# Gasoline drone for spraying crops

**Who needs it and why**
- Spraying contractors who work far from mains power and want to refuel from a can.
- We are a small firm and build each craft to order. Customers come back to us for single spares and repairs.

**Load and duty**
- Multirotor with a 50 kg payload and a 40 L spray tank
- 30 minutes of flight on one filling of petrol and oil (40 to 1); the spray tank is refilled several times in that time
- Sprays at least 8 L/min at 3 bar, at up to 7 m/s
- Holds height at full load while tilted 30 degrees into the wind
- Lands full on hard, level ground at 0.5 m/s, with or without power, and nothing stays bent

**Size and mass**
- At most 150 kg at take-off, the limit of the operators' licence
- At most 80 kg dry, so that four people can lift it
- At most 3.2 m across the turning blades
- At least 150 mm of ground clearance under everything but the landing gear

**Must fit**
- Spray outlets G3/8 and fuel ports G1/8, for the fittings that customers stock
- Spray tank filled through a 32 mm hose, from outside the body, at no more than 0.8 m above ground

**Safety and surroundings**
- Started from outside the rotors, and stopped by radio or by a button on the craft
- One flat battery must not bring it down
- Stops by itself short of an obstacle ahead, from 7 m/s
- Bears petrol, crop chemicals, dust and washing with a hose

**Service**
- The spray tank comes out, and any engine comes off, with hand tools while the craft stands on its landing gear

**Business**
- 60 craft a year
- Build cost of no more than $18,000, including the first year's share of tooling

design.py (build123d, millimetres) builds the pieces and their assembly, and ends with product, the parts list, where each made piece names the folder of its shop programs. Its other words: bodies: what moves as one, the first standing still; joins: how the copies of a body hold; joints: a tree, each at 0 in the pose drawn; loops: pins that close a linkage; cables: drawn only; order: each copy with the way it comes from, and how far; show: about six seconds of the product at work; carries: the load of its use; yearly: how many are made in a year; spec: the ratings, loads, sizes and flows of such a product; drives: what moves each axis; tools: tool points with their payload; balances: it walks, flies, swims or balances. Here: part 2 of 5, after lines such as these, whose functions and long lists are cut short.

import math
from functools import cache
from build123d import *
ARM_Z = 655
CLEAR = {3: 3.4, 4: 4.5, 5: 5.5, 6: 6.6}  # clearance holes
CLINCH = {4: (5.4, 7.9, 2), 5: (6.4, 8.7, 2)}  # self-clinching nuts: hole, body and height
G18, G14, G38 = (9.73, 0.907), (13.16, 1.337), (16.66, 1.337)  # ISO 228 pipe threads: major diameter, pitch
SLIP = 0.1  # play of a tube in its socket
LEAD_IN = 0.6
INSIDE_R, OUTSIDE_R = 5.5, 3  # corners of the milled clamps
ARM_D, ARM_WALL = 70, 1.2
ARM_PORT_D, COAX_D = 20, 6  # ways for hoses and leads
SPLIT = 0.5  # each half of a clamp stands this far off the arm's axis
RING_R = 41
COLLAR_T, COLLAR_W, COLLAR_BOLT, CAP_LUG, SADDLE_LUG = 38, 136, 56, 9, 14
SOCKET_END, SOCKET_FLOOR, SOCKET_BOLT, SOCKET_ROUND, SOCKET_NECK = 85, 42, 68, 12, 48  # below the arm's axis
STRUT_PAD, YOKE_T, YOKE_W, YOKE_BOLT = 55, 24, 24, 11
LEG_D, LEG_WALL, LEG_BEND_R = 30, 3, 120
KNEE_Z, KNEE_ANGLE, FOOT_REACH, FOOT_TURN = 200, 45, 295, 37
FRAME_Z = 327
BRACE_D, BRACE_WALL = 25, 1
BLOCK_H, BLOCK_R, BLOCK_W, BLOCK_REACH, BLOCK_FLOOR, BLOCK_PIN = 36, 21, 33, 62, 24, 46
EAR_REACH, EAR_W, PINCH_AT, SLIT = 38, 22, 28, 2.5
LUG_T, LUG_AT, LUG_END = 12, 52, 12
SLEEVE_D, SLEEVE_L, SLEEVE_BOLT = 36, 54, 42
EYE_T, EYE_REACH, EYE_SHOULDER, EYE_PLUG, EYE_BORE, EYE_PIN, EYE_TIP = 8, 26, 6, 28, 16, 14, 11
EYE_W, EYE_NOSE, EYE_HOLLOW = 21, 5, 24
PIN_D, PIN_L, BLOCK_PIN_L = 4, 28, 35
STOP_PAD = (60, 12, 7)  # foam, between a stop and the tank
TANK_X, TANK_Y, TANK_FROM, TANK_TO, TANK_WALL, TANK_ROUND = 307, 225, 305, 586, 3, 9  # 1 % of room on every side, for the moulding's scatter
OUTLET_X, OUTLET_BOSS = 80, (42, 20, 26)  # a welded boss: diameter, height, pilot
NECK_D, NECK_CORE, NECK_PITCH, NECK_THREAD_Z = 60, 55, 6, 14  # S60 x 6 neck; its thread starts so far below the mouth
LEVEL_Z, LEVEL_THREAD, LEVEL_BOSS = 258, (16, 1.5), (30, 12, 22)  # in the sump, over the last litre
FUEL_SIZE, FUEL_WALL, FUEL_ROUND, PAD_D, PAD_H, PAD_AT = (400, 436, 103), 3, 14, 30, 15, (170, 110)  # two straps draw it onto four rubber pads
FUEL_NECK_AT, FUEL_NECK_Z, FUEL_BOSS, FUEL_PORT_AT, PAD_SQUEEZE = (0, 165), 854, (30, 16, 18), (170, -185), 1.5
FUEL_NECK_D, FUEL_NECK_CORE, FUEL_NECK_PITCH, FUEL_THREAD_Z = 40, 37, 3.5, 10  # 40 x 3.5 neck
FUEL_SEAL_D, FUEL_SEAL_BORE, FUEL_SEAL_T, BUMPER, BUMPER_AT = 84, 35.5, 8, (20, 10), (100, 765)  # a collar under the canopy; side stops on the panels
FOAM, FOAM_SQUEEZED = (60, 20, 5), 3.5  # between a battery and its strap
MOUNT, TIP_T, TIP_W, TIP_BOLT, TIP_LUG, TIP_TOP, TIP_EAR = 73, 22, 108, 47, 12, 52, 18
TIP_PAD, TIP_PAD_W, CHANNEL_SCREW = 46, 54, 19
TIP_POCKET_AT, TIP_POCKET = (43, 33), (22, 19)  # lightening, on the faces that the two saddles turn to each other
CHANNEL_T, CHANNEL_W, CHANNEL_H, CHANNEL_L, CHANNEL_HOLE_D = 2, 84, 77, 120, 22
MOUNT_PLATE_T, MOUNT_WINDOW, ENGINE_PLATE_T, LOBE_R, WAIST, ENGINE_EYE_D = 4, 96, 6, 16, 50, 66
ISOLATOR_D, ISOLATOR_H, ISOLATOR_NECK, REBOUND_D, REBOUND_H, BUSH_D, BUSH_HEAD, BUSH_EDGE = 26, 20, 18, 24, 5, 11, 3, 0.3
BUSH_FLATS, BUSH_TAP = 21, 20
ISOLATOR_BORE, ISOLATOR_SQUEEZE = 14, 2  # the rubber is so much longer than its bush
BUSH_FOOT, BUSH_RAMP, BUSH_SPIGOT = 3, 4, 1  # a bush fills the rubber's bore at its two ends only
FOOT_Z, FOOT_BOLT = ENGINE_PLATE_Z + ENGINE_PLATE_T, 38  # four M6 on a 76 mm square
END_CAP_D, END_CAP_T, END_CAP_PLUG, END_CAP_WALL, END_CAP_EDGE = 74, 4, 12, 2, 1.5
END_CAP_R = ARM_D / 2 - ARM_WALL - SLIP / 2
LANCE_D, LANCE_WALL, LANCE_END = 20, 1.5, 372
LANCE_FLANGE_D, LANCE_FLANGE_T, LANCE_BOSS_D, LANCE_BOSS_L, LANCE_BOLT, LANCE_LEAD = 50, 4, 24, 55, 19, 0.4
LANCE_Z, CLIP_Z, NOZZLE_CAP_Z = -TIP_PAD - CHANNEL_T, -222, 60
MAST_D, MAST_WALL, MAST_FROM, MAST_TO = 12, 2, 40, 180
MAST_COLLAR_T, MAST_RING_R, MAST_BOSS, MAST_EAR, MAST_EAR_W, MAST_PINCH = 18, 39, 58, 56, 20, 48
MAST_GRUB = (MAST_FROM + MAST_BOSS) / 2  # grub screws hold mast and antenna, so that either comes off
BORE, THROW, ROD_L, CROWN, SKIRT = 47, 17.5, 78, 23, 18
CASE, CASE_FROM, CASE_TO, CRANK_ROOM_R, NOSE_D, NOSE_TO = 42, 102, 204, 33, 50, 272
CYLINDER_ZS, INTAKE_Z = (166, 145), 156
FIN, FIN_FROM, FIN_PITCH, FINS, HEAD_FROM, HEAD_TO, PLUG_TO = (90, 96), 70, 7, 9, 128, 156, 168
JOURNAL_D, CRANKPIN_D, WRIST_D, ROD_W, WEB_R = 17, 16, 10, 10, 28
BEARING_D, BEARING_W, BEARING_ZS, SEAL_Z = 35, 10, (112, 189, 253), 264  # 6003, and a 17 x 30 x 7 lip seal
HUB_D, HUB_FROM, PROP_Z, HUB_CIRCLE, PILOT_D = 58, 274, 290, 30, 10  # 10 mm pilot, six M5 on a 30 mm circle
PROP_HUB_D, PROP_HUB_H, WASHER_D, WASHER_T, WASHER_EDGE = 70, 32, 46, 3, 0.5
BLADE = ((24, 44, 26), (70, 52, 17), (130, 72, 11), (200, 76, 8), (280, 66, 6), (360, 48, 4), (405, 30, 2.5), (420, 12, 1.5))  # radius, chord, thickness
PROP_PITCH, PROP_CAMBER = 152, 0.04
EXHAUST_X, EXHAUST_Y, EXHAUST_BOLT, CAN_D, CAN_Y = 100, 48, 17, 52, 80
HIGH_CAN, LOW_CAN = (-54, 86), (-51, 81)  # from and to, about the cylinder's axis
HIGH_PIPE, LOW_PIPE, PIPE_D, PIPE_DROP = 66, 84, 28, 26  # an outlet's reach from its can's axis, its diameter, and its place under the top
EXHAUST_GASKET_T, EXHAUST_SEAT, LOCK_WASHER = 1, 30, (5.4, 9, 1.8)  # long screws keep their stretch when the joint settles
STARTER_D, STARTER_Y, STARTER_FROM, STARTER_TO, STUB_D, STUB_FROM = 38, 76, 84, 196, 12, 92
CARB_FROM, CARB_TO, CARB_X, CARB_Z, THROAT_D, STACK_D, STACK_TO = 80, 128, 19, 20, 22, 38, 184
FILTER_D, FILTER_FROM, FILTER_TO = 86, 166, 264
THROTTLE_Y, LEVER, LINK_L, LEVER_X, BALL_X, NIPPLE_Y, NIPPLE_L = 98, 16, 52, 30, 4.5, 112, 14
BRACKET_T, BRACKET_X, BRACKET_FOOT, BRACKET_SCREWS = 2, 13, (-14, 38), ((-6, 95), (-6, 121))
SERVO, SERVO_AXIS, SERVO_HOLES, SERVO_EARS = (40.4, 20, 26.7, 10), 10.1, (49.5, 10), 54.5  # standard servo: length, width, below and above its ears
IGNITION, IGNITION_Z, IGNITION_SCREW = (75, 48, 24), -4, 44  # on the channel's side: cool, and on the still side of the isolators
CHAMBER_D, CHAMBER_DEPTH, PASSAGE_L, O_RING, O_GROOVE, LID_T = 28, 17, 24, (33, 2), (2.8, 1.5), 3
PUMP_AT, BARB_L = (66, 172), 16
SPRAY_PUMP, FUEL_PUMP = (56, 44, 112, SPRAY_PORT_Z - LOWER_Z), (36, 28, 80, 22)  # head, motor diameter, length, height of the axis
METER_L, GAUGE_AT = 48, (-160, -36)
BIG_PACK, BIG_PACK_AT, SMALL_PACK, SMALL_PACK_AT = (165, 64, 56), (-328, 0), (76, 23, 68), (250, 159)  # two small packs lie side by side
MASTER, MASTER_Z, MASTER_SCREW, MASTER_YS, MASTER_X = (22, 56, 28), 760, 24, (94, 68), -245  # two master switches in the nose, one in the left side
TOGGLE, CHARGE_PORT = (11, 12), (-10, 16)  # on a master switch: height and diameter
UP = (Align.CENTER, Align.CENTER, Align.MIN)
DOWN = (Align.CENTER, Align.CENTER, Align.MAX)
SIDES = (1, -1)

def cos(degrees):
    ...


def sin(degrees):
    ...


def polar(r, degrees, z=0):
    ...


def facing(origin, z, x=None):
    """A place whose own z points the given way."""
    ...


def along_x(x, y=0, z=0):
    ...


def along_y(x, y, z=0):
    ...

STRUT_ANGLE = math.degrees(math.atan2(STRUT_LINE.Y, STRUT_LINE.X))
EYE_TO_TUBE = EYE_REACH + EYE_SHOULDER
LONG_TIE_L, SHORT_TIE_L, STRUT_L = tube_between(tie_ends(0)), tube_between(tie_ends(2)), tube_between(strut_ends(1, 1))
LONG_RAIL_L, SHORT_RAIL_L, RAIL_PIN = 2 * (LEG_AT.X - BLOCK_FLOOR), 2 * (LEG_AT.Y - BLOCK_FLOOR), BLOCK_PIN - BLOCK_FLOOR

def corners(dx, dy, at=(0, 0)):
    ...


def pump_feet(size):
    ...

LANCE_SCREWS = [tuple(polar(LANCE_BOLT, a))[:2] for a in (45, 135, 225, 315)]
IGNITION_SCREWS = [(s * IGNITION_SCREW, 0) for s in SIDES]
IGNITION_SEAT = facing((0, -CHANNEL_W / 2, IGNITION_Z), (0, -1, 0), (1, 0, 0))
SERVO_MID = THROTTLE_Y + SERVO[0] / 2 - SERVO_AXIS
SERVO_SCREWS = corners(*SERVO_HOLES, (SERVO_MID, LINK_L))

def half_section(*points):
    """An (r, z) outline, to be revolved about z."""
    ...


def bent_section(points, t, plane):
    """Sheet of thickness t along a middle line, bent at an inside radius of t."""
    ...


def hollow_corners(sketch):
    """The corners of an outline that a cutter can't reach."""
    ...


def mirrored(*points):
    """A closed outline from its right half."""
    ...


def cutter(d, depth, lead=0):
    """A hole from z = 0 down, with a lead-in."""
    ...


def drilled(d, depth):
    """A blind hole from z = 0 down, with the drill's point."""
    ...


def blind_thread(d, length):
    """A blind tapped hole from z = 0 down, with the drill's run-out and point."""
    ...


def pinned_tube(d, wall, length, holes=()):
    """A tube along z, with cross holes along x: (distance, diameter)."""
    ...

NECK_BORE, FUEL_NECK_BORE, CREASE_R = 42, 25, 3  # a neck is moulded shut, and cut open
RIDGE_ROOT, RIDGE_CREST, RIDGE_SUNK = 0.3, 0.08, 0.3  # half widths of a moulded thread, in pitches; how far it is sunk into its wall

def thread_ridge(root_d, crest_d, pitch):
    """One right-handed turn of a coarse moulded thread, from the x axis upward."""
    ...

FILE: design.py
def make_arm_cap():
    r, wall = END_CAP_R, END_CAP_WALL
    with BuildPart() as cap:
        revolve(half_section((0, END_CAP_T), (0, END_CAP_T - wall), (r - wall, END_CAP_T - wall), (r - wall, -END_CAP_PLUG), (r - LEAD_IN, -END_CAP_PLUG),
            (r, LEAD_IN - END_CAP_PLUG), (r, 0),
                             (END_CAP_D / 2, 0), (END_CAP_D / 2, END_CAP_T - END_CAP_EDGE), (END_CAP_D / 2 - END_CAP_EDGE, END_CAP_T)))
    return cap.part


def half_clamp(thickness, half_width, lug, side, outline=()):
    """Half a ring with two lugs, above (1) or below (-1) the arm, with a further outline joined to it."""
    with BuildPart() as clamp:
        with BuildSketch(Plane.YZ) as section:
            Circle(RING_R)
            Rectangle(2 * half_width, 2 * (SPLIT + lug))
            if outline:
                Polygon(*mirrored(*outline), align=None)
            with Locations((0, side * (SPLIT + 100))):
                Rectangle(300, 200, mode=Mode.INTERSECT)
            hollow = [Vector(v) for v in hollow_corners(section.sketch_local)]
            fillet([v for v in section.vertices() if abs(v.Y) > 2 * SPLIT and Vector(v) not in hollow], OUTSIDE_R - 1)
            fillet(hollow_corners(section.sketch_local), INSIDE_R)
            Circle(ARM_D / 2, mode=Mode.SUBTRACT)
        extrude(amount=thickness / 2, both=True)
    return clamp.part


def make_collar_cap():
    """Two fully threaded bolts draw it down from below. Their ends carry the ties' eyes, so that a tie comes off and the collar stays tight."""
    with BuildPart() as cap:
        add(half_clamp(COLLAR_T, COLLAR_W / 2, CAP_LUG, 1))
        with Locations(*[(0, s * COLLAR_BOLT) for s in SIDES]):
            Hole(6 / 2)
    return cap.part


def collar_saddle(depth):
    with BuildPart() as saddle:
        add(half_clamp(COLLAR_T, COLLAR_W / 2, SADDLE_LUG, -1, [(COLLAR_T / 2, -depth), (COLLAR_T / 2, 0)]))
        with Locations(*[(0, s * COLLAR_BOLT) for s in SIDES]):
            Hole(CLEAR[6] / 2)
    return saddle.part


def leg_saddle_blank():
    with BuildPart() as saddle:
        add(collar_saddle(SOCKET_END + OUTSIDE_R))
        split(bisect_by=Plane.XY.offset(-SOCKET_END))
    return saddle.part


def make_leg_saddle():
    with BuildPart() as saddle:
        add(leg_saddle_blank())
        with BuildSketch(Plane.XY.offset(-SOCKET_END)):
            Rectangle(2 * COLLAR_T, 2 * COLLAR_T)
            RectangleRounded(COLLAR_T, COLLAR_T, SOCKET_ROUND, mode=Mode.SUBTRACT)
        extrude(amount=SOCKET_END - SOCKET_NECK, mode=Mode.SUBTRACT)
        with Locations(facing((0, 0, -SOCKET_END), (0, 0, -1))):
            add(cutter(LEG_D + SLIP, SOCKET_END - SOCKET_FLOOR, LEAD_IN), mode=Mode.SUBTRACT)
        with Locations(facing((0, 0, -SOCKET_BOLT), (1, 0, 0))):
            Hole(CLEAR[5] / 2)
    return saddle.part


YOKE_TAP = 13


def make_strut_saddle():
    with BuildPart() as saddle:
        add(collar_saddle(STRUT_PAD))
        with Locations(*[facing((s * YOKE_BOLT, 0, -STRUT_PAD), (0, 0, -1)) for s in SIDES]):
            add(blind_thread(6, YOKE_TAP), mode=Mode.SUBTRACT)
    return saddle.part


def lug_hole(angle, side):
    """The face of a strut's lug that its eye lies on."""
    return facing(polar(LUG_AT, angle) + polar(LUG_T / 2, angle + 90 * side), polar(1, angle + 90 * side))


YOKE_LUGS = [(s * (270 - STRUT_ANGLE), -s) for s in SIDES]


def make_strut_yoke():
    with BuildPart() as yoke:
        with BuildSketch() as plan:
            RectangleRounded(COLLAR_T, YOKE_W, OUTSIDE_R)
            for angle, _ in YOKE_LUGS:
                with Locations(polar((LUG_AT + LUG_END) / 2, angle)):
                    RectangleRounded(LUG_AT + LUG_END, LUG_T, OUTSIDE_R, rotation=angle)
            with Locations((-COLLAR_T / 2, 0)):
                Rectangle(10, 2 * YOKE_W - 8)  # web between the lugs
            fillet(hollow_corners(plan.sketch_local), INSIDE_R)
            with Locations(*[(s * YOKE_BOLT, 0) for s in SIDES]):
                Circle(CLEAR[6] / 2, mode=Mode.SUBTRACT)
        extrude(amount=YOKE_T / 2, both=True)
        with Locations(*[lug_hole(*lug) for lug in YOKE_LUGS]):
            add(cutter(6, LUG_T), mode=Mode.SUBTRACT)
    return yoke.part


BLOCK_BOLT_AT, BLOCK_PIN_AT = (-BLOCK_PIN, 0), (0, -BLOCK_PIN)


def corner_block_plan():
    with BuildSketch() as plan:
        Circle(BLOCK_R)
        for angle, length, width in ((180, BLOCK_REACH, BLOCK_W), (270, BLOCK_REACH, BLOCK_W), (0, EAR_REACH, EAR_W), (STRUT_ANGLE, LUG_AT + LUG_END, LUG_T)):
            with Locations(polar(length / 2, angle)):
                RectangleRounded(length, width, OUTSIDE_R - 1, rotation=angle)
        offset(amount=INSIDE_R)
        offset(amount=-INSIDE_R)
    return plan.sketch


def make_corner_block():
    """A slit clamp on the leg, a socket for the short tube, a fork that the long tube leaves toward the tank, and a lug for the strut.
    Turned over, it serves the other hand."""
    with BuildPart() as block:
        extrude(corner_block_plan(), amount=BLOCK_H / 2, both=True)
        for at, d in ((BLOCK_BOLT_AT, CLEAR[5]), (BLOCK_PIN_AT, PIN_D)):
            with Locations(at):
                Hole(d / 2)
        with Locations(Pos(0, 0, BLOCK_H / 2), Rot(180, 0, 0) * Pos(0, 0, BLOCK_H / 2)):
            add(cutter(LEG_D, BLOCK_H / 2, LEAD_IN), mode=Mode.SUBTRACT)
        with Locations(facing((0, -BLOCK_REACH, 0), (0, -1, 0))):
            add(cutter(BRACE_D + SLIP, BLOCK_REACH - BLOCK_FLOOR, LEAD_IN), mode=Mode.SUBTRACT)
        with BuildSketch(Plane.YZ.offset(-BLOCK_REACH)), Locations((-BLOCK_W / 2, 0)):
            SlotCenterToCenter(BLOCK_W, BRACE_D + SLIP)
        extrude(amount=BLOCK_REACH - BLOCK_FLOOR, mode=Mode.SUBTRACT)
        with Locations((EAR_REACH / 2, 0)):
            Box(EAR_REACH, SLIT, BLOCK_H, mode=Mode.SUBTRACT)
        with Locations(facing((PINCH_AT, EAR_W / 2, 0), (0, 1, 0))):
            add(cutter(CLEAR[6], EAR_W / 2), mode=Mode.SUBTRACT)
            add(cutter(6, EAR_W), mode=Mode.SUBTRACT)
        with Locations(lug_hole(STRUT_ANGLE, -1)):
            add(cutter(6, LUG_T), mode=Mode.SUBTRACT)
    return block.part


LEG_TOP, SLEEVE_TOP = ARM_Z - SOCKET_FLOOR, FRAME_Z - BLOCK_H / 2
ANKLE = (KNEE_Z - LEG_D / 2) * sin(KNEE_ANGLE) / cos(KNEE_ANGLE)
LEG_HOLES = ((ARM_Z - SOCKET_BOLT, FOOT_TURN), (ARM_Z - SOCKET_BOLT, -FOOT_TURN), (SLEEVE_TOP - SLEEVE_BOLT, 90))  # height, heading


def make_leg():
    """One leg fits all four corners: it has a cross hole for either hand."""
    with BuildPart() as leg:
        with BuildLine(Plane.XZ):
            FilletPolyline((0, LEG_TOP), (0, KNEE_Z), (ANKLE, LEG_D / 2), (FOOT_REACH, LEG_D / 2), radius=LEG_BEND_R)
        with BuildSketch(Plane.XY.offset(LEG_TOP)):
            Circle(LEG_D / 2)
            Circle(LEG_D / 2 - LEG_WALL, mode=Mode.SUBTRACT)
        sweep()
        with Locations(*[facing((0, 0, z), polar(1, a)) for z, a in LEG_HOLES]):
            Cylinder(CLEAR[5] / 2, 2 * LEG_D, mode=Mode.SUBTRACT)
    return leg.part


SLEEVE_WALL = (SLEEVE_D - LEG_D) / 2 - SLIP


def make_leg_sleeve():
    """Bolted through the leg, it carries the corner block."""
    return pinned_tube(SLEEVE_D, SLEEVE_WALL, SLEEVE_L, [(SLEEVE_BOLT, CLEAR[5])])


def brace(length, pin, d=PIN_D):
    return pinned_tube(BRACE_D, BRACE_WALL, length, [(pin, d), (length - pin, d)])


def make_long_tie():
    return brace(LONG_TIE_L, EYE_PIN)


def make_short_tie():
    return brace(SHORT_TIE_L, EYE_PIN)


def make_strut():
    return brace(STRUT_L, EYE_PIN)


def make_long_frame_tube():
    """It is bolted, and comes out to let the spray tank pass."""
    return brace(LONG_RAIL_L, RAIL_PIN, CLEAR[5])


def make_short_frame_tube():
    return brace(SHORT_RAIL_L, RAIL_PIN)


EYE_PLUG_R = BRACE_D / 2 - BRACE_WALL - SLIP / 2


def make_tube_eye():
    """A plug that is bonded and pinned in a tube's end, with a flat eye; its hole is the origin and runs along x."""
    end, r, w = EYE_TO_TUBE + EYE_PLUG, BRACE_D / 2, EYE_W / 2
    with BuildPart() as eye:
        revolve(half_section((0, -EYE_TIP), (w - EYE_NOSE, -EYE_TIP), (w, EYE_NOSE - EYE_TIP), (w, EYE_REACH + w - r), (r, EYE_REACH), (r, EYE_TO_TUBE),
            (EYE_PLUG_R, EYE_TO_TUBE),
                             (EYE_PLUG_R, end - LEAD_IN), (EYE_PLUG_R - LEAD_IN, end), (0, end)))
        with Locations((0, 0, end)):
            add(drilled(EYE_BORE, EYE_HOLLOW), mode=Mode.SUBTRACT)
        with Locations(*[(s * (EYE_T + BRACE_D) / 2, 0, EYE_REACH) for s in SIDES]):
            Box(BRACE_D, 2 * BRACE_D, 60, align=DOWN, mode=Mode.SUBTRACT)
        for z, d in ((0, CLEAR[6]), (EYE_TO_TUBE + EYE_PIN, PIN_D)):
            with Locations(facing((0, 0, z), (1, 0, 0))):
                Hole(d / 2)
    return eye.part


def mast_collar_section():
    with BuildSketch(Plane.YZ) as section:
        Circle(MAST_RING_R)
        with Locations((0, (MAST_BOSS - MAST_EAR) / 2)):
            RectangleRounded(MAST_EAR_W, MAST_BOSS + MAST_EAR, OUTSIDE_R - 1)
        offset(amount=INSIDE_R)
        offset(amount=-INSIDE_R)
        Circle(ARM_D / 2, mode=Mode.SUBTRACT)
    return section.sketch


def make_mast_collar():
    with BuildPart() as collar:
        extrude(mast_collar_section(), amount=MAST_COLLAR_T / 2, both=True)
        Box(MAST_COLLAR_T, SLIT, MAST_EAR, align=DOWN, mode=Mode.SUBTRACT)
        with Locations((0, 0, MAST_BOSS)):
            add(cutter(MAST_D + SLIP, MAST_BOSS - MAST_FROM), mode=Mode.SUBTRACT)
            add(cutter(COAX_D, MAST_BOSS), mode=Mode.SUBTRACT)
        with Locations(facing((0, MAST_EAR_W / 2, -MAST_PINCH), (0, 1, 0))):
            add(cutter(CLEAR[4], MAST_EAR_W / 2), mode=Mode.SUBTRACT)
            add(cutter(4, MAST_EAR_W), mode=Mode.SUBTRACT)
        with Locations(facing((0, MAST_EAR_W / 2, MAST_GRUB), (0, 1, 0))):
            add(cutter(4, MAST_EAR_W / 2), mode=Mode.SUBTRACT)
    return collar.part


def make_mast():
    return pinned_tube(MAST_D, MAST_WALL, MAST_TO - MAST_FROM)


# ================================================================ Engine mount and lance
TIP_TAP, CHANNEL_TAP, TIP_CROWN = 15, 10, RING_R + 1
TIP_POCKETS = [(TIP_T / 2, s * TIP_POCKET_AT[0], TIP_POCKET_AT[1]) for s in SIDES]


def make_tip_saddle():
    ear = MOUNT + ISOLATOR_D / 2 - 2
    outline = [(TIP_W / 2, 0), (TIP_W / 2, 18), (MOUNT - 10, TIP_TOP - TIP_EAR), (ear, TIP_TOP - TIP_EAR), (ear, TIP_TOP), (MOUNT - 20, TIP_TOP),
        (MOUNT - 44, TIP_CROWN)]
    with BuildPart() as saddle:
        add(half_clamp(TIP_T, TIP_W / 2, TIP_LUG, 1, outline))
        with Locations(*[facing((0, s * TIP_BOLT, SPLIT), (0, 0, -1)) for s in SIDES]):
            add(blind_thread(5, TIP_TAP), mode=Mode.SUBTRACT)
        with Locations(*[(0, s * MOUNT) for s in SIDES]):
            Hole(CLEAR[6] / 2)
        Hole(5 / 2)  # for the index screw
        with Locations(*[along_x(*at) for at in TIP_POCKETS]):
            add(cutter(*TIP_POCKET), mode=Mode.SUBTRACT)
    return saddle.part


def make_tip_cap():
    with BuildPart() as cap:
        add(half_clamp(TIP_T, TIP_W / 2, TIP_LUG, -1, [(TIP_PAD_W / 2, -TIP_PAD), (TIP_PAD_W / 2, 0)]))
        with Locations(*[(0, s * TIP_BOLT) for s in SIDES]):
            Hole(CLEAR[5] / 2)
        with Locations(*[facing((0, s * CHANNEL_SCREW, -TIP_PAD), (0, 0, -1)) for s in SIDES]):
            add(blind_thread(4, CHANNEL_TAP), mode=Mode.SUBTRACT)
    return cap.part


def make_tip_channel():
    """It boxes in the arm between the two clamps, and carries the lance and the ignition."""
    y, z = (CHANNEL_W - CHANNEL_T) / 2, CHANNEL_T / 2
    with BuildPart() as channel:
        extrude(bent_section([(-y, CHANNEL_H), (-y, z), (y, z), (y, CHANNEL_H)], CHANNEL_T, Plane.YZ), amount=CHANNEL_L / 2, both=True)
        with BuildSketch():
            RectangleRounded(2 * MOUNT + TIP_T, TIP_PAD_W, 3)
        extrude(amount=CHANNEL_T)
        with Locations(*corners(2 * MOUNT, 2 * CHANNEL_SCREW)):
            Hole(CLEAR[4] / 2)
        with Locations(*LANCE_SCREWS):
            Hole(CLINCH[4][0] / 2)
        Hole(CHANNEL_HOLE_D / 2)
        with Locations(*[Pos(0, 0, -LANCE_Z) * IGNITION_SEAT * Pos(*p) for p in IGNITION_SCREWS]):
            add(cutter(CLINCH[4][0], CHANNEL_T), mode=Mode.SUBTRACT)
    return channel.part


def make_mount_plate():
    with BuildPart() as plate:
        with BuildSketch():
            RectangleRounded(2 * MOUNT + ISOLATOR_D, 2 * MOUNT + ISOLATOR_D, ISOLATOR_D / 2)
            with Locations(*[(0, s * (MOUNT + ISOLATOR_D / 2)) for s in SIDES]):
                SlotOverall(MOUNT_WINDOW + 14, 44, mode=Mode.SUBTRACT)
            RectangleRounded(MOUNT_WINDOW + 14, MOUNT_WINDOW, 20, mode=Mode.SUBTRACT)
            with GridLocations(2 * MOUNT, 2 * MOUNT, 2, 2):
                Circle(CLEAR[6] / 2, mode=Mode.SUBTRACT)
        extrude(amount=MOUNT_PLATE_T)
    return plate.part


def make_engine_plate():
    with BuildPart() as plate:
        with BuildSketch() as plan:
            Rectangle(2 * WAIST, 2 * WAIST)
            for angle in (45, 135):
                SlotCenterToCenter(2 * MOUNT / cos(45), 2 * LOBE_R, rotation=angle)
            offset(amount=8)
            offset(amount=-8)
            Circle(ENGINE_EYE_D / 2, mode=Mode.SUBTRACT)
            with GridLocations(2 * MOUNT, 2 * MOUNT, 2, 2):
                Circle(ISOLATOR_NECK / 2, mode=Mode.SUBTRACT)
            with GridLocations(2 * FOOT_BOLT, 2 * FOOT_BOLT, 2, 2):
                Circle(CLEAR[6] / 2, mode=Mode.SUBTRACT)
        extrude(amount=ENGINE_PLATE_T)
    return plate.part


BUSH_L, ENGINE_SWAY = ISOLATOR_H + ENGINE_PLATE_T + REBOUND_H, (ISOLATOR_BORE - BUSH_D) / 2
# Diameter and height. Round this waist the rubber works in shear, so that an engine's twist on its mounts is slower than its firing in flight
BUSH_WAIST = [(ISOLATOR_BORE, BUSH_FOOT), (BUSH_D, BUSH_FOOT + BUSH_RAMP), (BUSH_D, BUSH_L - BUSH_SPIGOT - ENGINE_SWAY), (ISOLATOR_BORE, BUSH_L - BUSH_SPIGOT)]


def make_isolator_bush():
    """Bolted solid from below, its head takes the rotor's lift through the isolator's upper cushion: a torn rubber can't free the engine."""
    r, top, waist = ISOLATOR_BORE / 2, BUSH_L + BUSH_HEAD, [(d / 2, z) for d, z in BUSH_WAIST]
    with BuildPart() as bush:
        revolve(half_section((0, 0), (r - BUSH_EDGE, 0), (r, BUSH_EDGE), *waist, (r, BUSH_L), (REBOUND_D / 2, BUSH_L), (REBOUND_D / 2, top), (0, top)))
        Box(2 * REBOUND_D, BUSH_FLATS, top, align=UP, mode=Mode.INTERSECT)
        with Locations(Rot(180, 0, 0)):
            add(blind_thread(6, BUSH_TAP), mode=Mode.SUBTRACT)
    return bush.part


def make_lance_flange():
    bore, way_through = (LANCE_D + SLIP) / 2, LANCE_D / 2 - LANCE_WALL
    with BuildPart() as flange:
        revolve(half_section((way_through, 0), (LANCE_FLANGE_D / 2, 0), (LANCE_FLANGE_D / 2, LANCE_FLANGE_T), (LANCE_BOSS_D / 2, LANCE_FLANGE_T),
            (LANCE_BOSS_D / 2, LANCE_BOSS_L),
                             (bore + LANCE_LEAD, LANCE_BOSS_L), (bore, LANCE_BOSS_L - LANCE_LEAD), (bore, LANCE_SEAT), (way_through, LANCE_SEAT)))
        with Locations(*LANCE_SCREWS):
            Hole(CLEAR[4] / 2)
    return flange.part


LANCE_SEAT = LANCE_BOSS_L - 30
LANCE_L = LANCE_END + LANCE_Z - LANCE_SEAT


def make_lance():
    return pinned_tube(LANCE_D, LANCE_WALL, LANCE_L)


BRACKET_TOP, BRACKET_W = LINK_L + 17, SERVO_EARS + 8


def make_servo_bracket():
    """It stands on the carburettor, so that servo and throttle shake together."""
    x, z, (toe, width) = BRACKET_X - BRACKET_T / 2, CARB_Z + BRACKET_T / 2, BRACKET_FOOT
    with BuildPart() as bracket:
        extrude(bent_section([(toe, z), (x, z), (x, BRACKET_TOP)], BRACKET_T, Plane.XZ.offset(-SERVO_MID)), amount=width / 2, both=True)
        with BuildSketch(Plane.YZ.offset(BRACKET_X)):
            with Locations((SERVO_MID, LINK_L)):
                RectangleRounded(BRACKET_W, 2 * (BRACKET_TOP - LINK_L), 4)
        extrude(amount=-BRACKET_T)
        with BuildSketch(Plane.YZ.offset(BRACKET_X)):
            with Locations((SERVO_MID, LINK_L)):
                Rectangle(SERVO[0] + 0.5, SERVO[1] + 0.5)
            with Locations(*SERVO_SCREWS):
                Circle(CLEAR[3] / 2)
        extrude(amount=-BRACKET_T, mode=Mode.SUBTRACT)
        with Locations(*BRACKET_SCREWS):
            Hole(CLEAR[3] / 2)
    return bracket.part


def make_propeller_washer():
    with BuildPart() as washer:
        revolve(half_section((PILOT_D / 2 + SLIP, 0), (WASHER_D / 2, 0), (WASHER_D / 2, WASHER_T - WASHER_EDGE), (WASHER_D / 2 - WASHER_EDGE, WASHER_T),
            (PILOT_D / 2 + SLIP, WASHER_T)))
        with PolarLocations(HUB_CIRCLE / 2, 6):
            Hole(CLEAR[5] / 2)
    return washer.part


# ================================================================ Bought: the engine. Its cylinders lie along x, its intake along y.
CASE_SPLIT = sum(CYLINDER_ZS) / 2
WEBS = ((126, 139.5), (150.5, 160.5), (171.5, 185))


def screw_head(d):
    """A socket head that belongs to a bought unit."""
    with BuildPart() as head:
        Cylinder(0.85 * d, d, align=UP)
        with BuildSketch(Plane.XY.offset(d)):
            RegularPolygon(0.4 * d, 6, major_radius=False)
        extrude(amount=-0.6 * d, mode=Mode.SUBTRACT)
    return head.part


@cache
def crankcase():
    room = WEBS[0][0] - 1, WEBS[-1][1] + 1
    with BuildPart() as case:
        with BuildSketch(Plane.XY.offset(CASE_FROM)):
            RectangleRounded(2 * CASE, 2 * CASE, 11)
        extrude(amount=CASE_TO - CASE_FROM)
        chamfer(case.edges().group_by(Axis.Z)[-1], 5)
        with Locations(*[(*p, CASE_TO) for p in corners(2 * CASE - 21, 2 * CASE - 21)]):
            add(screw_head(5))
        revolve(half_section((0, CASE_TO), (33, CASE_TO), (NOSE_D / 2, CASE_TO + 14), (NOSE_D / 2 - 1, NOSE_TO), (0, NOSE_TO)))
        with BuildSketch(Plane.XY.offset(FOOT_Z)):
            with GridLocations(2 * FOOT_BOLT, 2 * FOOT_BOLT, 2, 2):
                Circle(8)
        extrude(amount=CASE_FROM + 8 - FOOT_Z)
        with Locations((0, -NOSE_D / 2, NOSE_TO - 8)):
            Box(10, 8, 12)  # Hall sensor, under the hub's magnet
        low, high, top = BEARING_ZS
        r, free = BEARING_D / 2, BEARING_D / 2 - 3
        revolve(half_section((0, CASE_FROM), (STUB_D / 2 + SLIP, CASE_FROM), (STUB_D / 2 + SLIP, low - 3), (free, low - 3), (free, low), (r, low), (r, room[0]), (CRANK_ROOM_R, room[0]), (CRANK_ROOM_R, room[1]), (r, room[1]),
            (r, high + BEARING_W), (free, high + BEARING_W),
                             (free, top), (r, top), (r, SEAL_Z - 1), (15, SEAL_Z - 1), (15, NOSE_TO), (0, NOSE_TO)), mode=Mode.SUBTRACT)
        for s, z in zip(SIDES, CYLINDER_ZS):
            with Locations(facing((0, 0, z), (s, 0, 0))):
                Cylinder(BORE / 2 - 3, CASE, align=UP, mode=Mode.SUBTRACT)
        with Locations((0, 0, INTAKE_Z)):
            Box(THROAT_D, 2 * CASE, THROAT_D, mode=Mode.SUBTRACT)
        with Locations(*[facing((*p, FOOT_Z), (0, 0, -1)) for p in corners(2 * FOOT_BOLT, 2 * FOOT_BOLT)]):
            add(cutter(6, 16), mode=Mode.SUBTRACT)
    return case.part


def crankcase_half(keep):
    with BuildPart() as half:
        add(crankcase())
        split(bisect_by=Plane.XY.offset(CASE_SPLIT), keep=keep)
    return half.part


def make_lower_crankcase():
    return crankcase_half(Keep.BOTTOM)

def make_upper_crankcase():
    return crankcase_half(Keep.TOP)


def make_starter():
    """An upright motor opposite the intake; its gears and one-way clutch lie in a housing under the crankcase."""
    with BuildPart() as starter:
        with BuildSketch(Plane.XY.offset(STARTER_FROM)):
            Circle(WEB_R)
            with Locations((0, STARTER_Y / 2)):
                SlotCenterToCenter(STARTER_Y, STARTER_D + 4, rotation=90)
        extrude(amount=CASE_FROM - STARTER_FROM)
        with Locations((0, STARTER_Y, CASE_FROM)):
            Cylinder(STARTER_D / 2, STARTER_TO - CASE_FROM, align=UP)
        chamfer(starter.edges().group_by(Axis.Z)[-1], 2)
        with Locations(*[(s * (STARTER_D / 2 - 8), STARTER_Y, STARTER_TO) for s in SIDES]):
            add(screw_head(3))
        with Locations((0, 0, CASE_FROM)):
            add(cutter(STUB_D + 2 * SLIP, CASE_FROM - STUB_FROM + 1), mode=Mode.SUBTRACT)
    return starter.part


def make_cylinder():
    """Along z from the crankshaft's axis, with its exhaust flange on +x."""
    top_dead = THROW + ROD_L + CROWN
    with BuildPart() as barrel:
        with BuildSketch(Plane.XY.offset(CASE)):
            RectangleRounded(62, 64, 7)
        extrude(amount=7)
        with Locations(*[(*p, CASE + 7) for p in corners(49, 51)]):
            add(screw_head(5))
        with BuildSketch(Plane.XY.offset(CASE)):
            Circle(BORE / 2 + 5)
            SlotOverall(72, 26, rotation=90)  # transfer passages
        extrude(amount=HEAD_FROM - CASE)
        for i in range(FINS):
            grown = min(i - 3, 0) * 4
            with BuildSketch(Plane.XY.offset(FIN_FROM + i * FIN_PITCH)):
                RectangleRounded(FIN[0] + grown, FIN[1] + grown, 24)
            extrude(amount=2)
        with BuildPart() as head:
            with BuildSketch(Plane.XY.offset(HEAD_FROM)):
                RectangleRounded(FIN[0] - 4, FIN[1] - 6, 24)
            extrude(amount=HEAD_TO - HEAD_FROM)
            fillet(head.edges().group_by(Axis.Z)[-1], 14)
            with Locations((0, 0, HEAD_FROM + 8)):
                with GridLocations(9, 0, 8, 1):
                    Box(6.5, FIN[1], HEAD_TO, align=UP, mode=Mode.SUBTRACT)
                Cylinder(12, HEAD_TO, align=UP, mode=Mode.SUBTRACT)
                with GridLocations(54, 60, 2, 2):
                    Cylinder(5.5, HEAD_TO, align=UP, mode=Mode.SUBTRACT)
                    add(screw_head(5))
        with Locations((EXHAUST_Y / 2, 0, EXHAUST_X)):
            Box(EXHAUST_Y, 2 * EXHAUST_BOLT + 14, 24)
        revolve(half_section((0, CASE), (BORE / 2, CASE), (BORE / 2, top_dead + 1), (14, top_dead + 2), (9, top_dead + 8), (5, top_dead + 8), (5, HEAD_FROM + 8),
            (0, HEAD_FROM + 8)), mode=Mode.SUBTRACT)
        with Locations(along_x(EXHAUST_Y, 0, EXHAUST_X)):
            Box(20, 14, EXHAUST_Y, align=DOWN, mode=Mode.SUBTRACT)
            with Locations(*[(s * EXHAUST_BOLT, 0) for s in SIDES]):
                add(cutter(5, 14), mode=Mode.SUBTRACT)
    return barrel.part


def make_spark_plug():
    """M10 x 1, with its screened cap."""
    seat = HEAD_FROM + 8
    with BuildPart() as plug:
        revolve(half_section((0, seat - 9), (5, seat - 9), (5, seat), (8, seat), (8, seat + 12), (6, seat + 14), (6, PLUG_TO - 4), (3.5, PLUG_TO + 4), (0, PLUG_TO + 4)))
    return plug.part


def make_crankshaft():
    with BuildPart() as shaft:
        for z0, z1 in ((BEARING_ZS[0], WEBS[0][0]), (WEBS[-1][1], PROP_Z - 4)):
            with Locations((0, 0, z0)):
                Cylinder(JOURNAL_D / 2, z1 - z0, align=UP)
        with Locations((0, 0, STUB_FROM)):
            Cylinder(STUB_D / 2, BEARING_ZS[0] - STUB_FROM, align=UP)  # into the starter's clutch
        for z0, z1 in WEBS:
            with Locations((0, 0, z0)):
                Cylinder(WEB_R, z1 - z0, align=UP)
        with Locations(*[(s * THROW, 0, z) for s, z in zip(SIDES, CYLINDER_ZS)]):
            Cylinder(CRANKPIN_D / 2, ROD_W + 2)
    return shaft.part


def make_propeller_hub():
    top = PROP_Z + PROP_HUB_H + WASHER_T
    with BuildPart() as hub:
        revolve(half_section((0, PROP_Z - 4), (JOURNAL_D / 2, PROP_Z - 4), (JOURNAL_D / 2, HUB_FROM), (NOSE_D / 2, HUB_FROM), (HUB_D / 2, PROP_Z - 7),
            (HUB_D / 2, PROP_Z), (PILOT_D / 2, PROP_Z),
                             (PILOT_D / 2, top - 1), (PILOT_D / 2 - 1, top), (0, top)))
        with Locations((0, 0, PROP_Z)), PolarLocations(HUB_CIRCLE / 2, 6):
            add(cutter(5, 13), mode=Mode.SUBTRACT)
    return hub.part


def ring(bore, outside, width):
    with BuildPart() as part:
        revolve(half_section((bore / 2, 0), (outside / 2, 0), (outside / 2, width), (bore / 2, width)))
    return part.part


def make_bearing_inner_ring():
    return ring(JOURNAL_D, 22.8, BEARING_W)


def make_bearing_outer_ring():
    return ring(22.9, BEARING_D, BEARING_W)


def make_crankshaft_seal():
    with BuildPart() as seal:
        revolve(half_section((JOURNAL_D / 2, 2), (11, 0), (11, 5), (13.5, 5), (13.5, 0), (15, 0), (15, 7), (10, 7)))
    return seal.part


def make_connecting_rod():
    with BuildPart() as rod:
        with BuildSketch():
            Circle(CRANKPIN_D / 2 + 5)
            with Locations((ROD_L, 0)):
                Circle(WRIST_D / 2 + 4)
            Polygon((0, -7), (ROD_L, -4.5), (ROD_L, 4.5), (0, 7), align=None)
            Circle(CRANKPIN_D / 2 + 0.02, mode=Mode.SUBTRACT)
            with Locations((ROD_L, 0)):
                Circle(WRIST_D / 2 + 0.02, mode=Mode.SUBTRACT)
        extrude(amount=ROD_W / 2, both=True)
    return rod.part


def make_piston():
    """Along z about its wrist pin, which is drawn with it."""
    r = BORE / 2 - 0.04
    with BuildPart() as piston:
        revolve(half_section((r - 2.5, -SKIRT), (r, -SKIRT), (r, CROWN - 6), (r - 1.5, CROWN - 6), (r - 1.5, CROWN - 4.5), (r, CROWN - 4.5), (r, CROWN), (0, CROWN),
            (0, CROWN - 5), (r - 4, CROWN - 8)))
        with Locations(*[facing((0, s * (ROD_W / 2 + 0.5), 0), (0, s, 0)) for s in SIDES]):
            Cylinder(8, r - ROD_W / 2 - 2.2, align=UP)
        Cylinder(WRIST_D / 2, 2 * ROD_W, rotation=(90, 0, 0))
    return piston.part


def intake_flange():
    with BuildPart() as flange:
        with BuildSketch(Plane.XZ.offset(-CASE)):
            RectangleRounded(58, 58, 6)
        extrude(amount=-5)
        with Locations(*[along_y(x, CASE + 5, z) for x, z in corners(48, 48)]):
            add(screw_head(4))
    return flange.part


def make_intake_cover():
    return intake_flange()


def make_reed_block():
    with BuildPart() as block:
        add(intake_flange())
        with Locations((0, (CASE + CARB_FROM) / 2, 0)):
            Box(2 * CARB_X, CARB_FROM - CASE, 2 * CARB_Z)
        with Locations((0, CARB_FROM - 3, 0)):
            Box(2 * CARB_X + 8, 6, 2 * CARB_Z + 6)
        with Locations(along_y(0, CARB_FROM)):
            add(cutter(THROAT_D, CARB_FROM), mode=Mode.SUBTRACT)
    return block.part


def make_carburettor():
    """A diaphragm carburettor with its velocity stack."""
    middle = (CARB_FROM + CARB_TO) / 2
    with BuildPart() as carb:
        with Locations((0, middle, 0)):
            Box(2 * CARB_X, CARB_TO - CARB_FROM, 2 * CARB_Z)
        chamfer(carb.edges().filter_by(Axis.Y), 3)
        with Locations(facing((-CARB_X, middle + 4, 0), (-1, 0, 0))):
            Cylinder(16, 5, align=UP)  # metering diaphragm
            with Locations((0, 0, 5)), PolarLocations(12, 4, 45):
                add(screw_head(3))
        with Locations(*[along_x(CARB_X, CARB_TO - 7, z) for z in (-12, -4)]):
            Cylinder(2.5, 7, align=UP)  # mixture needles
        with Locations(along_y(0, CARB_TO)):
            Cylinder(STACK_D / 2 + 4, 5, align=UP)
            Cylinder(STACK_D / 2, STACK_TO - CARB_TO, align=UP)
        with Locations((0, NIPPLE_Y, -CARB_Z)):
            Cylinder(2.2, NIPPLE_L, align=DOWN)  # barb for a 6 x 4 hose
        with Locations(along_y(0, STACK_TO)):
            add(cutter(THROAT_D, STACK_TO), mode=Mode.SUBTRACT)
            add(cutter(STACK_D - 4, STACK_TO - CARB_TO - 8), mode=Mode.SUBTRACT)
        with Locations(along_x(CARB_X, THROTTLE_Y)):
            add(cutter(6.06, 2 * CARB_X - 2), mode=Mode.SUBTRACT)
        with Locations(*[(*p, CARB_Z) for p in BRACKET_SCREWS]):
            add(cutter(3, 8), mode=Mode.SUBTRACT)
    return carb.part


def lever():
    """An arm along x under z = 0, tapped for a ball link."""
    with BuildPart() as arm:
        with BuildSketch():
            Circle(5.5)
            with Locations((LEVER / 2, 0)):
                SlotCenterToCenter(LEVER, 8)
        extrude(amount=-5)
        with Locations((LEVER, 0)):
            Hole(3 / 2)
    return arm.part


def make_throttle_shaft():
    with BuildPart() as shaft:
        add(lever())
        Cylinder(3, LEVER_X + CARB_X - 2.5, align=DOWN)
        with Locations(Pos(0, 0, -LEVER_X) * Rot(0, 0, 45) * Rot(0, 90, 0)):
            Cylinder(THROAT_D / 2 - 0.2, 1)  # butterfly
    return shaft.part


def silencer(ends, outlet):
    """An upright can on a cylinder's exhaust gasket, which lies on y = 0."""
    low, high = ends
    y = CAN_Y - EXHAUST_Y - EXHAUST_GASKET_T
    with BuildPart() as can:
        with Locations((0, y, low)):
            Cylinder(CAN_D / 2, high - low, align=UP)
        fillet(can.edges().filter_by(GeomType.CIRCLE), 4)
        with Locations(along_y(0, y, high - PIPE_DROP)):
            Cylinder(PIPE_D / 2, outlet, align=UP)
        with Locations((0, 7, 0)):
            Box(24, 14, 2 * EXHAUST_BOLT + 14)
        with Locations((0, y, low + 1)):
            Cylinder(CAN_D / 2 - 1.5, high - low - 3, align=UP, mode=Mode.SUBTRACT)
        with Locations(along_y(0, y, high - PIPE_DROP)):
            Cylinder(PIPE_D / 2 - 1, outlet, align=UP, mode=Mode.SUBTRACT)
        with Locations(along_y(0, 0)):
            Box(14, 20, 14, align=UP, mode=Mode.SUBTRACT)
        with Locations(*[along_y(0, 0, s * EXHAUST_BOLT) for s in SIDES]):
            Cylinder(6.2, y + CAN_D / 2 - 1, align=UP)  # screw tubes
        with Locations(*[along_y(0, CAN_Y, s * EXHAUST_BOLT) for s in SIDES]):
            add(cutter(10, CAN_Y - EXHAUST_SEAT), mode=Mode.SUBTRACT)
            add(cutter(CLEAR[5], CAN_Y), mode=Mode.SUBTRACT)
    return can.part


def make_exhaust_gasket():
    with BuildPart() as gasket:
        with BuildSketch():
            Rectangle(24, 2 * EXHAUST_BOLT + 14)
            Rectangle(14, 20, mode=Mode.SUBTRACT)
            with Locations(*[(0, s * EXHAUST_BOLT) for s in SIDES]):
                Circle(CLEAR[5] / 2, mode=Mode.SUBTRACT)
        extrude(amount=EXHAUST_GASKET_T)
    return gasket.part


def make_silencer_washer():
    return ring(*LOCK_WASHER)


def make_high_silencer():
    return silencer(HIGH_CAN, HIGH_PIPE)


def make_low_silencer():
    return silencer(LOW_CAN, LOW_PIPE)


def make_air_filter():
    """Foam in a drum, with a clamped neck; along z from the crankshaft's axis."""
    r, neck = FILTER_D / 2, STACK_D / 2
    with BuildPart() as drum:
        revolve(half_section((neck, FILTER_FROM), (neck + 6, FILTER_FROM), (neck + 7, FILTER_FROM + 6), (r - 8, FILTER_FROM + 14), (r - 2, FILTER_FROM + 26),
            (r - 2, FILTER_TO - 10), (r, FILTER_TO - 10),
                             (r, FILTER_TO - 2), (r - 2, FILTER_TO), (r - 6, FILTER_TO), (r - 7, FILTER_TO - 2), (0, FILTER_TO - 2), (0, FILTER_TO - 14), (neck + 6,
                                 FILTER_TO - 14), (neck + 6, STACK_TO + 2), (neck, STACK_TO + 2)))
    return drum.part


def make_ignition_module():
    return eared_case(IGNITION, IGNITION_SCREWS)


NACA, TRAILING_EDGE = (0.2969, -0.126, -0.3516, 0.2843, -0.1015), 0.5  # thickness of a four-digit section, by powers 1/2, 1, 2, 3 and 4 of the chord


def aerofoil(chord, thick, spin):
    """A cambered section about the middle of its chord, from its trailing edge round its nose, which points the way it turns."""
    half = lambda u: 5 * thick * sum(a * u**n for a, n in zip(NACA, (0.5, 1, 2, 3, 4))) + u * TRAILING_EDGE / 2
    stations = (1, 0.8, 0.55, 0.3, 0.12, 0.03)
    around = (*((u, 1) for u in stations), (0, 0), *((u, -1) for u in reversed(stations)))
    return Edge.make_spline([(spin * chord * (0.5 - u), 4 * PROP_CAMBER * chord * u * (1 - u) + side * half(u)) for u, side in around],
                            parameters=[1 - side * math.sqrt(u) for u, side in around])


def propeller(spin):
    """Two blades, 840 mm across, pitched for one way of turning."""
    with BuildPart() as blade:
        for r, chord, thick in BLADE:
            pitch = math.degrees(math.atan(PROP_PITCH / (math.tau * max(r, PROP_HUB_D))))
            with BuildSketch(Plane((r, 0, PROP_HUB_H / 2), (0, cos(pitch), spin * sin(pitch)), (1, 0, 0))):
                with BuildLine():
                    skin = aerofoil(chord, thick, spin)
                    add(skin)
                    Line(skin @ 1, skin @ 0)
                make_face()
        loft()
    with BuildPart() as prop:
        Cylinder(PROP_HUB_D / 2, PROP_HUB_H, align=UP)
        with PolarLocations(0, 2):
            add(blade.part)
        Hole(PILOT_D / 2 + 0.02)
        with PolarLocations(HUB_CIRCLE / 2, 6):
            Hole(CLEAR[5] / 2)
    return prop.part


def make_anticlockwise_propeller():
    return propeller(1)


def make_clockwise_propeller():
    return propeller(-1)


def make_servo_case():
    length, width, below, above = SERVO
    middle = length / 2 - SERVO_AXIS
    with BuildPart() as case:
        with Locations((middle, 0, -below)):
            Box(length, width, below + above, align=UP)
        fillet(case.edges().filter_by(Axis.Z), 1)
        with BuildSketch():
            with Locations((middle, 0)):
                RectangleRounded(SERVO_EARS, width, 1.6)
                with GridLocations(*SERVO_HOLES, 2, 2):
                    Circle(3.2 / 2, mode=Mode.SUBTRACT)  # eyelets in rubber
        extrude(amount=SERVO_EAR_T)
        with Locations((0, 0, above)):
            Cylinder(6.5, 1.6, align=UP)
        with Locations((0, 0, above + 1.6)):
            add(cutter(6.06, 9), mode=Mode.SUBTRACT)
    return case.part


SERVO_EAR_T = 2.5


def make_servo_horn():
    with BuildPart() as horn:
        add(lever())
        Cylinder(3, 14, align=DOWN)
    return horn.part


LINK_BALL_D, LINK_SHANK, LINK_TAP = 6, 18, 10


def make_link_ball():
    with BuildPart() as ball:
        with Locations((0, 0, BALL_X)):
            Sphere(LINK_BALL_D / 2)
        Cylinder(2.2, BALL_X + 2.5, align=UP)
        split(bisect_by=Plane.XY.offset(BALL_X + 2.5), keep=Keep.BOTTOM)
        Hole(3.1 / 2)
    return ball.part


def make_link_socket():
    with BuildPart() as socket:
        Cylinder(5, 3.4)
        with Locations(along_x(4.5)):
            Cylinder(2.8, LINK_SHANK - 4.5, align=UP)
        Sphere(LINK_BALL_D / 2 + 0.03, mode=Mode.SUBTRACT)
        with Locations(along_x(LINK_SHANK)):
            add(cutter(3, LINK_TAP), mode=Mode.SUBTRACT)
    return socket.part


LINK_ROD_L = 30


def make_throttle_rod():
    with BuildPart() as rod:
        Cylinder(3 / 2, LINK_ROD_L, align=DOWN)
        chamfer(rod.edges().group_by(Axis.Z)[0], 0.36)
    return rod.part


def make_link_nut():
    """M3: jammed against each socket, it keeps the link's length as it was set."""
    flats, high, edge = 5.5, 2.4, 0.34
    with BuildPart() as nut:
        with BuildSketch():
            RegularPolygon(flats / 2, 6, major_radius=False)
        extrude(amount=high)
        revolve(half_section((0, 0), (flats / 2, 0), (0.6 * flats, edge), (0.6 * flats, high - edge), (flats / 2, high), (0, high)), mode=Mode.INTERSECT)
        Hole(3 / 2)
    return nut.part


def make_isolator():
    plate, foot = ISOLATOR_H + ENGINE_PLATE_T, -ISOLATOR_SQUEEZE
    with BuildPart() as rubber:
        revolve(half_section((ISOLATOR_BORE / 2, foot), (ISOLATOR_D / 2 - 2, foot), (ISOLATOR_D / 2, 4), (ISOLATOR_D / 2, ISOLATOR_H - 2), (ISOLATOR_D / 2 - 1, ISOLATOR_H),
            (ISOLATOR_NECK / 2, ISOLATOR_H),
                             (ISOLATOR_NECK / 2, plate), (REBOUND_D / 2, plate), (REBOUND_D / 2, BUSH_L), (ISOLATOR_BORE / 2, BUSH_L)))
    return rubber.part


# ================================================================ Bought: liquids
NOZZLE_SOCKET, NOZZLE_CAP_L, NOZZLE_EAR, NOZZLE_PINCH = 16, 26, 6, (-17, 9)
CAP_THREAD, CAP_THREAD_L = (18, 1.5), 16
NOZZLE_STEM_D, NOZZLE_WALL = 16, 2.5
SIDE_PORT_D, SIDE_PORT_Z, SIDE_PORT_FROM, SIDE_PORT_TO = 10, -10, -18, 42
VALVE_Z, VALVE_SLANT, VALVE_NECK_D, VALVE_D, VALVE_FROM, VALVE_TO = -20, 40, 13, 26, 31, 49  # the valve leaves the stem downward, at this angle under the level


def make_nozzle_body():
    """It hangs from z = 0, clamped on the lance, with a blanked side port and a slanting diaphragm valve against dripping."""
    r, stem, spout, foot = LANCE_D / 2, NOZZLE_STEM_D / 2, CAP_THREAD[0] / 2, -NOZZLE_CAP_Z
    barb, neck, knob = SIDE_PORT_D / 2, VALVE_NECK_D / 2, VALVE_D / 2
    with BuildPart() as side_port:
        revolve(half_section((0, SIDE_PORT_FROM), (barb, SIDE_PORT_FROM), (barb, SIDE_PORT_TO - 9), (barb + 1, SIDE_PORT_TO - 9), (barb - 0.5, SIDE_PORT_TO), (0, SIDE_PORT_TO)))
    with BuildPart() as valve:
        revolve(half_section((0, 0), (neck, 0), (neck, VALVE_FROM - 7), (knob - 2, VALVE_FROM - 2), (knob - 2, VALVE_FROM), (knob, VALVE_FROM), (knob, VALVE_TO - 3),
            (knob - 3, VALVE_TO), (0, VALVE_TO)))
    with BuildPart() as body:
        revolve(half_section((0, 0), (r, 0), (r, NOZZLE_SOCKET), (r + NOZZLE_WALL, NOZZLE_SOCKET), (r + NOZZLE_WALL, -2), (stem, -4), (stem, foot + 5), (r + 1, foot + 2),
            (r + 1, foot), (spout, foot), (spout, foot - CAP_THREAD_L), (0, foot - CAP_THREAD_L)))
        with Locations(along_x(0, 0, SIDE_PORT_Z)):
            add(side_port.part)
        with Locations(facing((0, 0, VALVE_Z), (cos(VALVE_SLANT), 0, -sin(VALVE_SLANT)))):
            add(valve.part)
        with Locations((0, NOZZLE_PINCH[0], NOZZLE_PINCH[1])):
            Box(2 * NOZZLE_EAR, 12, 14)
            Box(1.5, 20, 16, mode=Mode.SUBTRACT)
        with Locations(along_x(NOZZLE_EAR, *NOZZLE_PINCH)):
            add(cutter(CLEAR[4], NOZZLE_EAR), mode=Mode.SUBTRACT)
            add(cutter(4, 2 * NOZZLE_EAR), mode=Mode.SUBTRACT)
        add(cutter(8, 12), mode=Mode.SUBTRACT)
        Hole(3)
    return body.part


def make_nozzle_cap():
    """A winged cap that holds the strainer and the 110 degree flat-jet tip."""
    with BuildPart() as cap:
        revolve(half_section((CAP_THREAD[0] / 2, 0), (15, 0), (15, -NOZZLE_CAP_L + 4), (11, -NOZZLE_CAP_L), (7, -NOZZLE_CAP_L), (5, -NOZZLE_CAP_L - 9),
            (0.8, -NOZZLE_CAP_L - 9), (3, -CAP_THREAD_L), (CAP_THREAD[0] / 2, -CAP_THREAD_L)))
        with PolarLocations(17, 2, 90):
            with Locations((0, 0, -12)):
                Box(9, 4, 18)
    return cap.part


def make_lance_clip():
    with BuildPart() as clip:
        Cylinder(LANCE_D / 2 + 1.5, 22)
        with Locations((LANCE_D / 2 + 2, 0)):
            Box(9, 12, 30)
        Hole(LANCE_D / 2)
    return clip.part


def push_in(tube, thread, flats, body, height):
    """A straight push-in fitting on z = 0, as sold."""
    with BuildPart() as fitting:
        with BuildSketch():
            RegularPolygon(flats / 2, 6, major_radius=False)
        extrude(amount=5)
        Cylinder(body / 2, height, align=UP)
        Cylinder(thread[0] / 2, 6, align=DOWN)
        with Locations((0, 0, height)):
            add(cutter(tube, height - 3), mode=Mode.SUBTRACT)
        Hole(0.375 * tube)
    return fitting.part


FITTING_8, FITTING_6 = 21, 19


def make_spray_fitting():
    return push_in(8, G18, 14, 13.8, FITTING_8)


def make_fuel_fitting():
    return push_in(6, G18, 13, 11.8, FITTING_6)


TANK_BARB = 16


def make_fuel_coupling():
    """It shuts when its hose is drawn; its barb points into the tank."""
    with BuildPart() as coupling:
        add(make_fuel_fitting())
        Cylinder(G18[0] / 2, 6, align=DOWN)
        Cylinder(2.2, TANK_BARB, align=DOWN)
        Hole(1.6)
    return coupling.part


CLUNK_W, CLUNK_H, CLUNK_L, CLUNK_BARB = 14, 7, 20, 6


def make_fuel_filter():
    """A flat weight that draws from underneath: at the end of its hose it follows the fuel, and leaves half a litre."""
    with BuildPart() as clunk:
        with Locations((0, 0, CLUNK_BARB)):
            Box(CLUNK_W, CLUNK_H, CLUNK_L - CLUNK_BARB, align=UP)
        Cylinder(2.2, CLUNK_BARB, align=UP)
        Cylinder(1.5, CLUNK_L - 4, align=UP, mode=Mode.SUBTRACT)
        with Locations(along_y(0, CLUNK_H / 2, (CLUNK_L + CLUNK_BARB) / 2)):
            add(cutter(CLUNK_W - 3, CLUNK_H / 2), mode=Mode.SUBTRACT)
    return clunk.part


def make_filler_seal():
    """Foam that hugs the fuel tank's neck and that the canopy presses: what is spilt runs off outside."""
    r, foot = FUEL_SEAL_BORE / 2, FUEL_NECK_CORE / 2 + CREASE_R
    with BuildPart() as seal:
        revolve(half_section((foot, 0), (FUEL_SEAL_D / 2, 0), (FUEL_SEAL_D / 2, FUEL_SEAL_T), (r, FUEL_SEAL_T), (r, foot - r)))
    return seal.part


def weld_boss(size, thread, wall):
    """It is spun onto the tank until both melt; its pilot stands in a drilled hole."""
    d, high, pilot = size
    with BuildPart() as boss:
        revolve(half_section((thread[0] / 2, -wall), (pilot / 2, -wall), (pilot / 2, 0), (d / 2, 0), (d / 2, high - 2), (d / 2 - 2, high), (thread[0] / 2, high)))
    return boss.part


def make_outlet_boss():
    return weld_boss(OUTLET_BOSS, G38, TANK_WALL)


def make_level_boss():
    return weld_boss(LEVEL_BOSS, LEVEL_THREAD, TANK_WALL)


def make_fuel_boss():
    return weld_boss(FUEL_BOSS, G18, FUEL_WALL)


def make_fuel_inlet():
    return push_in(6, G14, 16, 11.8, FITTING_6)


def make_flow_meter():
    return push_in(10, G14, 17, 20, METER_L)


def make_fuel_regulator():
    return push_in(6, G14, 16, 19, METER_L)


ELBOW_DROP, ELBOW_REACH, ELBOW_STUD = 14, 30, 12


def make_tank_elbow():
    """A swivelling outlet with a strainer."""
    with BuildPart() as elbow:
        Cylinder(G38[0] / 2, ELBOW_STUD, align=DOWN)
        Cylinder(10, ELBOW_DROP + 9, align=UP)
        with Locations(along_x(0, 0, ELBOW_DROP)):
            Cylinder(8.5, ELBOW_REACH, align=UP)
            Cylinder(6, ELBOW_REACH, align=UP, mode=Mode.SUBTRACT)
        with Locations((0, 0, -ELBOW_STUD)):
            Cylinder(5, ELBOW_STUD + ELBOW_DROP + 4, align=UP, mode=Mode.SUBTRACT)
    return elbow.part


SENSOR_L, SENSOR_STUD = 14, 12


def level_sensor(thread, d):
    with BuildPart() as sensor:
        with BuildSketch():
            RegularPolygon(d / 2, 6, major_radius=False)
        extrude(amount=6)
        Cylinder(d / 2 - 2, SENSOR_L, align=UP)
        Cylinder(thread[0] / 2, SENSOR_STUD, align=DOWN)
    return sensor.part


def make_tank_level_sensor():
    return level_sensor(LEVEL_THREAD, 22)


def make_fuel_gauge():
    return level_sensor(G18, 17)


PUMP_FOOT_T = 3


def pump(size, hoses, inlet):
    """A diaphragm pump along x on its foot; its push-in ports, for these two hoses, stand on its head."""
    head, motor, length, z = size
    with BuildPart() as unit:
        with Locations((0, 0, z)):
            Box(head / 2, head, head)
        fillet(unit.edges().filter_by(Axis.X), 6)
        with Locations(along_x(0, 0, z)):
            Cylinder(motor / 2 + 2, 0.32 * length, align=UP)
            Cylinder(motor / 2, length, align=UP)
        with Locations((0.65 * length, 0)):
            Box(0.4 * length + 12, motor + 26, PUMP_FOOT_T, align=UP)
            Box(0.4 * length, motor / 2, z, align=UP)
        with Locations(*pump_feet(size)):
            Hole(CLEAR[4] / 2)
        for v, hose in zip((inlet, (0, -inlet[1] or 1, 0)), hoses):
            with Locations(facing(Vector(0, 0, z) + Vector(*v) * head / 2, v)):
                Cylinder(hose / 2 + 2, BARB_L, align=UP)
                Cylinder(hose / 2, BARB_L, align=UP, mode=Mode.SUBTRACT)
    return unit.part


def make_spray_pump():
    return pump(SPRAY_PUMP, (12, 10), (0, 1, 0))


def make_turned_spray_pump():
    """Its head is fitted half a turn round, so that its inlet too faces the hose from the tank."""
    return pump(SPRAY_PUMP, (12, 10), (0, -1, 0))


def make_fuel_pump():
    return pump(FUEL_PUMP, (6, 6), (0, 0, 1))


def tank_cap(neck, core, pitch, thread_z, depth, vent):
    """A vented screw cap, with its seal on z = 0 and its thread drawn up under the neck's."""
    bore = neck + CAP_PLAY
    with BuildPart() as cap:
        revolve(half_section((0, 0), (bore / 2, 0), (bore / 2, -depth), (neck / 2 + 5, -depth), (neck / 2 + 5, 3), (neck / 2 + 2, 6), (0, 6)))
        with Locations((0, 0, RIDGE_SUNK / 2 - thread_z - (RIDGE_ROOT + RIDGE_CREST) * pitch)):
            add(thread_ridge(bore, core + CAP_PLAY, pitch))
        with Locations((0, 0, 2 - depth)), PolarLocations(neck / 2 + 5, 12):
            Cylinder(1.5, depth, align=UP)
        Hole(vent / 2)
    return cap.part


SPRAY_CAP_DEPTH, FUEL_CAP_DEPTH, CAP_PLAY = 24, 14, 1


def make_spray_tank_cap():
    return tank_cap(NECK_D, NECK_CORE, NECK_PITCH, NECK_THREAD_Z, SPRAY_CAP_DEPTH, 4)


def make_fuel_tank_cap():
    return tank_cap(FUEL_NECK_D, FUEL_NECK_CORE, FUEL_NECK_PITCH, FUEL_THREAD_Z, FUEL_CAP_DEPTH, 1)


def make_o_ring():
    with BuildPart() as seal:
        Torus(sum(O_RING) / 2, O_RING[1] / 2)
    return seal.part


# ================================================================ Bought: electrics
def case(size, round_by=3):
    with BuildPart() as box:
        Box(*size, align=UP)
        fillet(box.edges().filter_by(Axis.Z), round_by)
        chamfer(box.edges().group_by(Axis.Z)[-1], 2)
    return box.part


CASE_EAR_T = 2


def eared_case(size, holes, d=CLEAR[4]):
    with BuildPart() as unit:
        add(case(size))
        with BuildSketch():
            RectangleRounded(max(size[0], 2 * holes[0][0] + 12), max(size[1], 2 * holes[0][1] + 12), 3)
            with Locations(*holes):
                Circle(d / 2, mode=Mode.SUBTRACT)
        extrude(amount=CASE_EAR_T)
    return unit.part


def tapped_case(size, holes):
    with BuildPart() as unit:
        add(case(size, 6))
        with Locations(*[facing((*p, 0), (0, 0, -1)) for p in holes]):
            add(cutter(4, 10), mode=Mode.SUBTRACT)
    return unit.part


def make_pump_battery():
    return case(BIG_PACK)


def make_ignition_battery():
    return case(SMALL_PACK)


def foam_pad(size):
    with BuildPart() as pad:
        Box(*size, align=UP)
    return pad.part


def make_battery_pad():
    return foam_pad(FOAM)


def make_stop_pad():
    return foam_pad(STOP_PAD)


def make_master_switch():
    """A toggle in a boot and a capped socket, on one case; the panel's inner face lies on z = 0."""
    (toggle_up, boot), (port_up, cap) = TOGGLE, CHARGE_PORT
    with BuildPart() as switch:
        Box(*MASTER, align=DOWN)
        fillet(switch.edges().filter_by(Axis.Z), 3)
        with Locations((0, toggle_up)):
            Cylinder(boot / 2, 7, align=UP)
            Cone(boot / 2 - 2, 2.5, 20, align=UP)
        with Locations((0, port_up)):
            Cylinder(cap / 2, 10, align=UP)
        with Locations(*[(0, s * MASTER_SCREW) for s in SIDES]):
            add(cutter(3, 7), mode=Mode.SUBTRACT)
    return switch.part
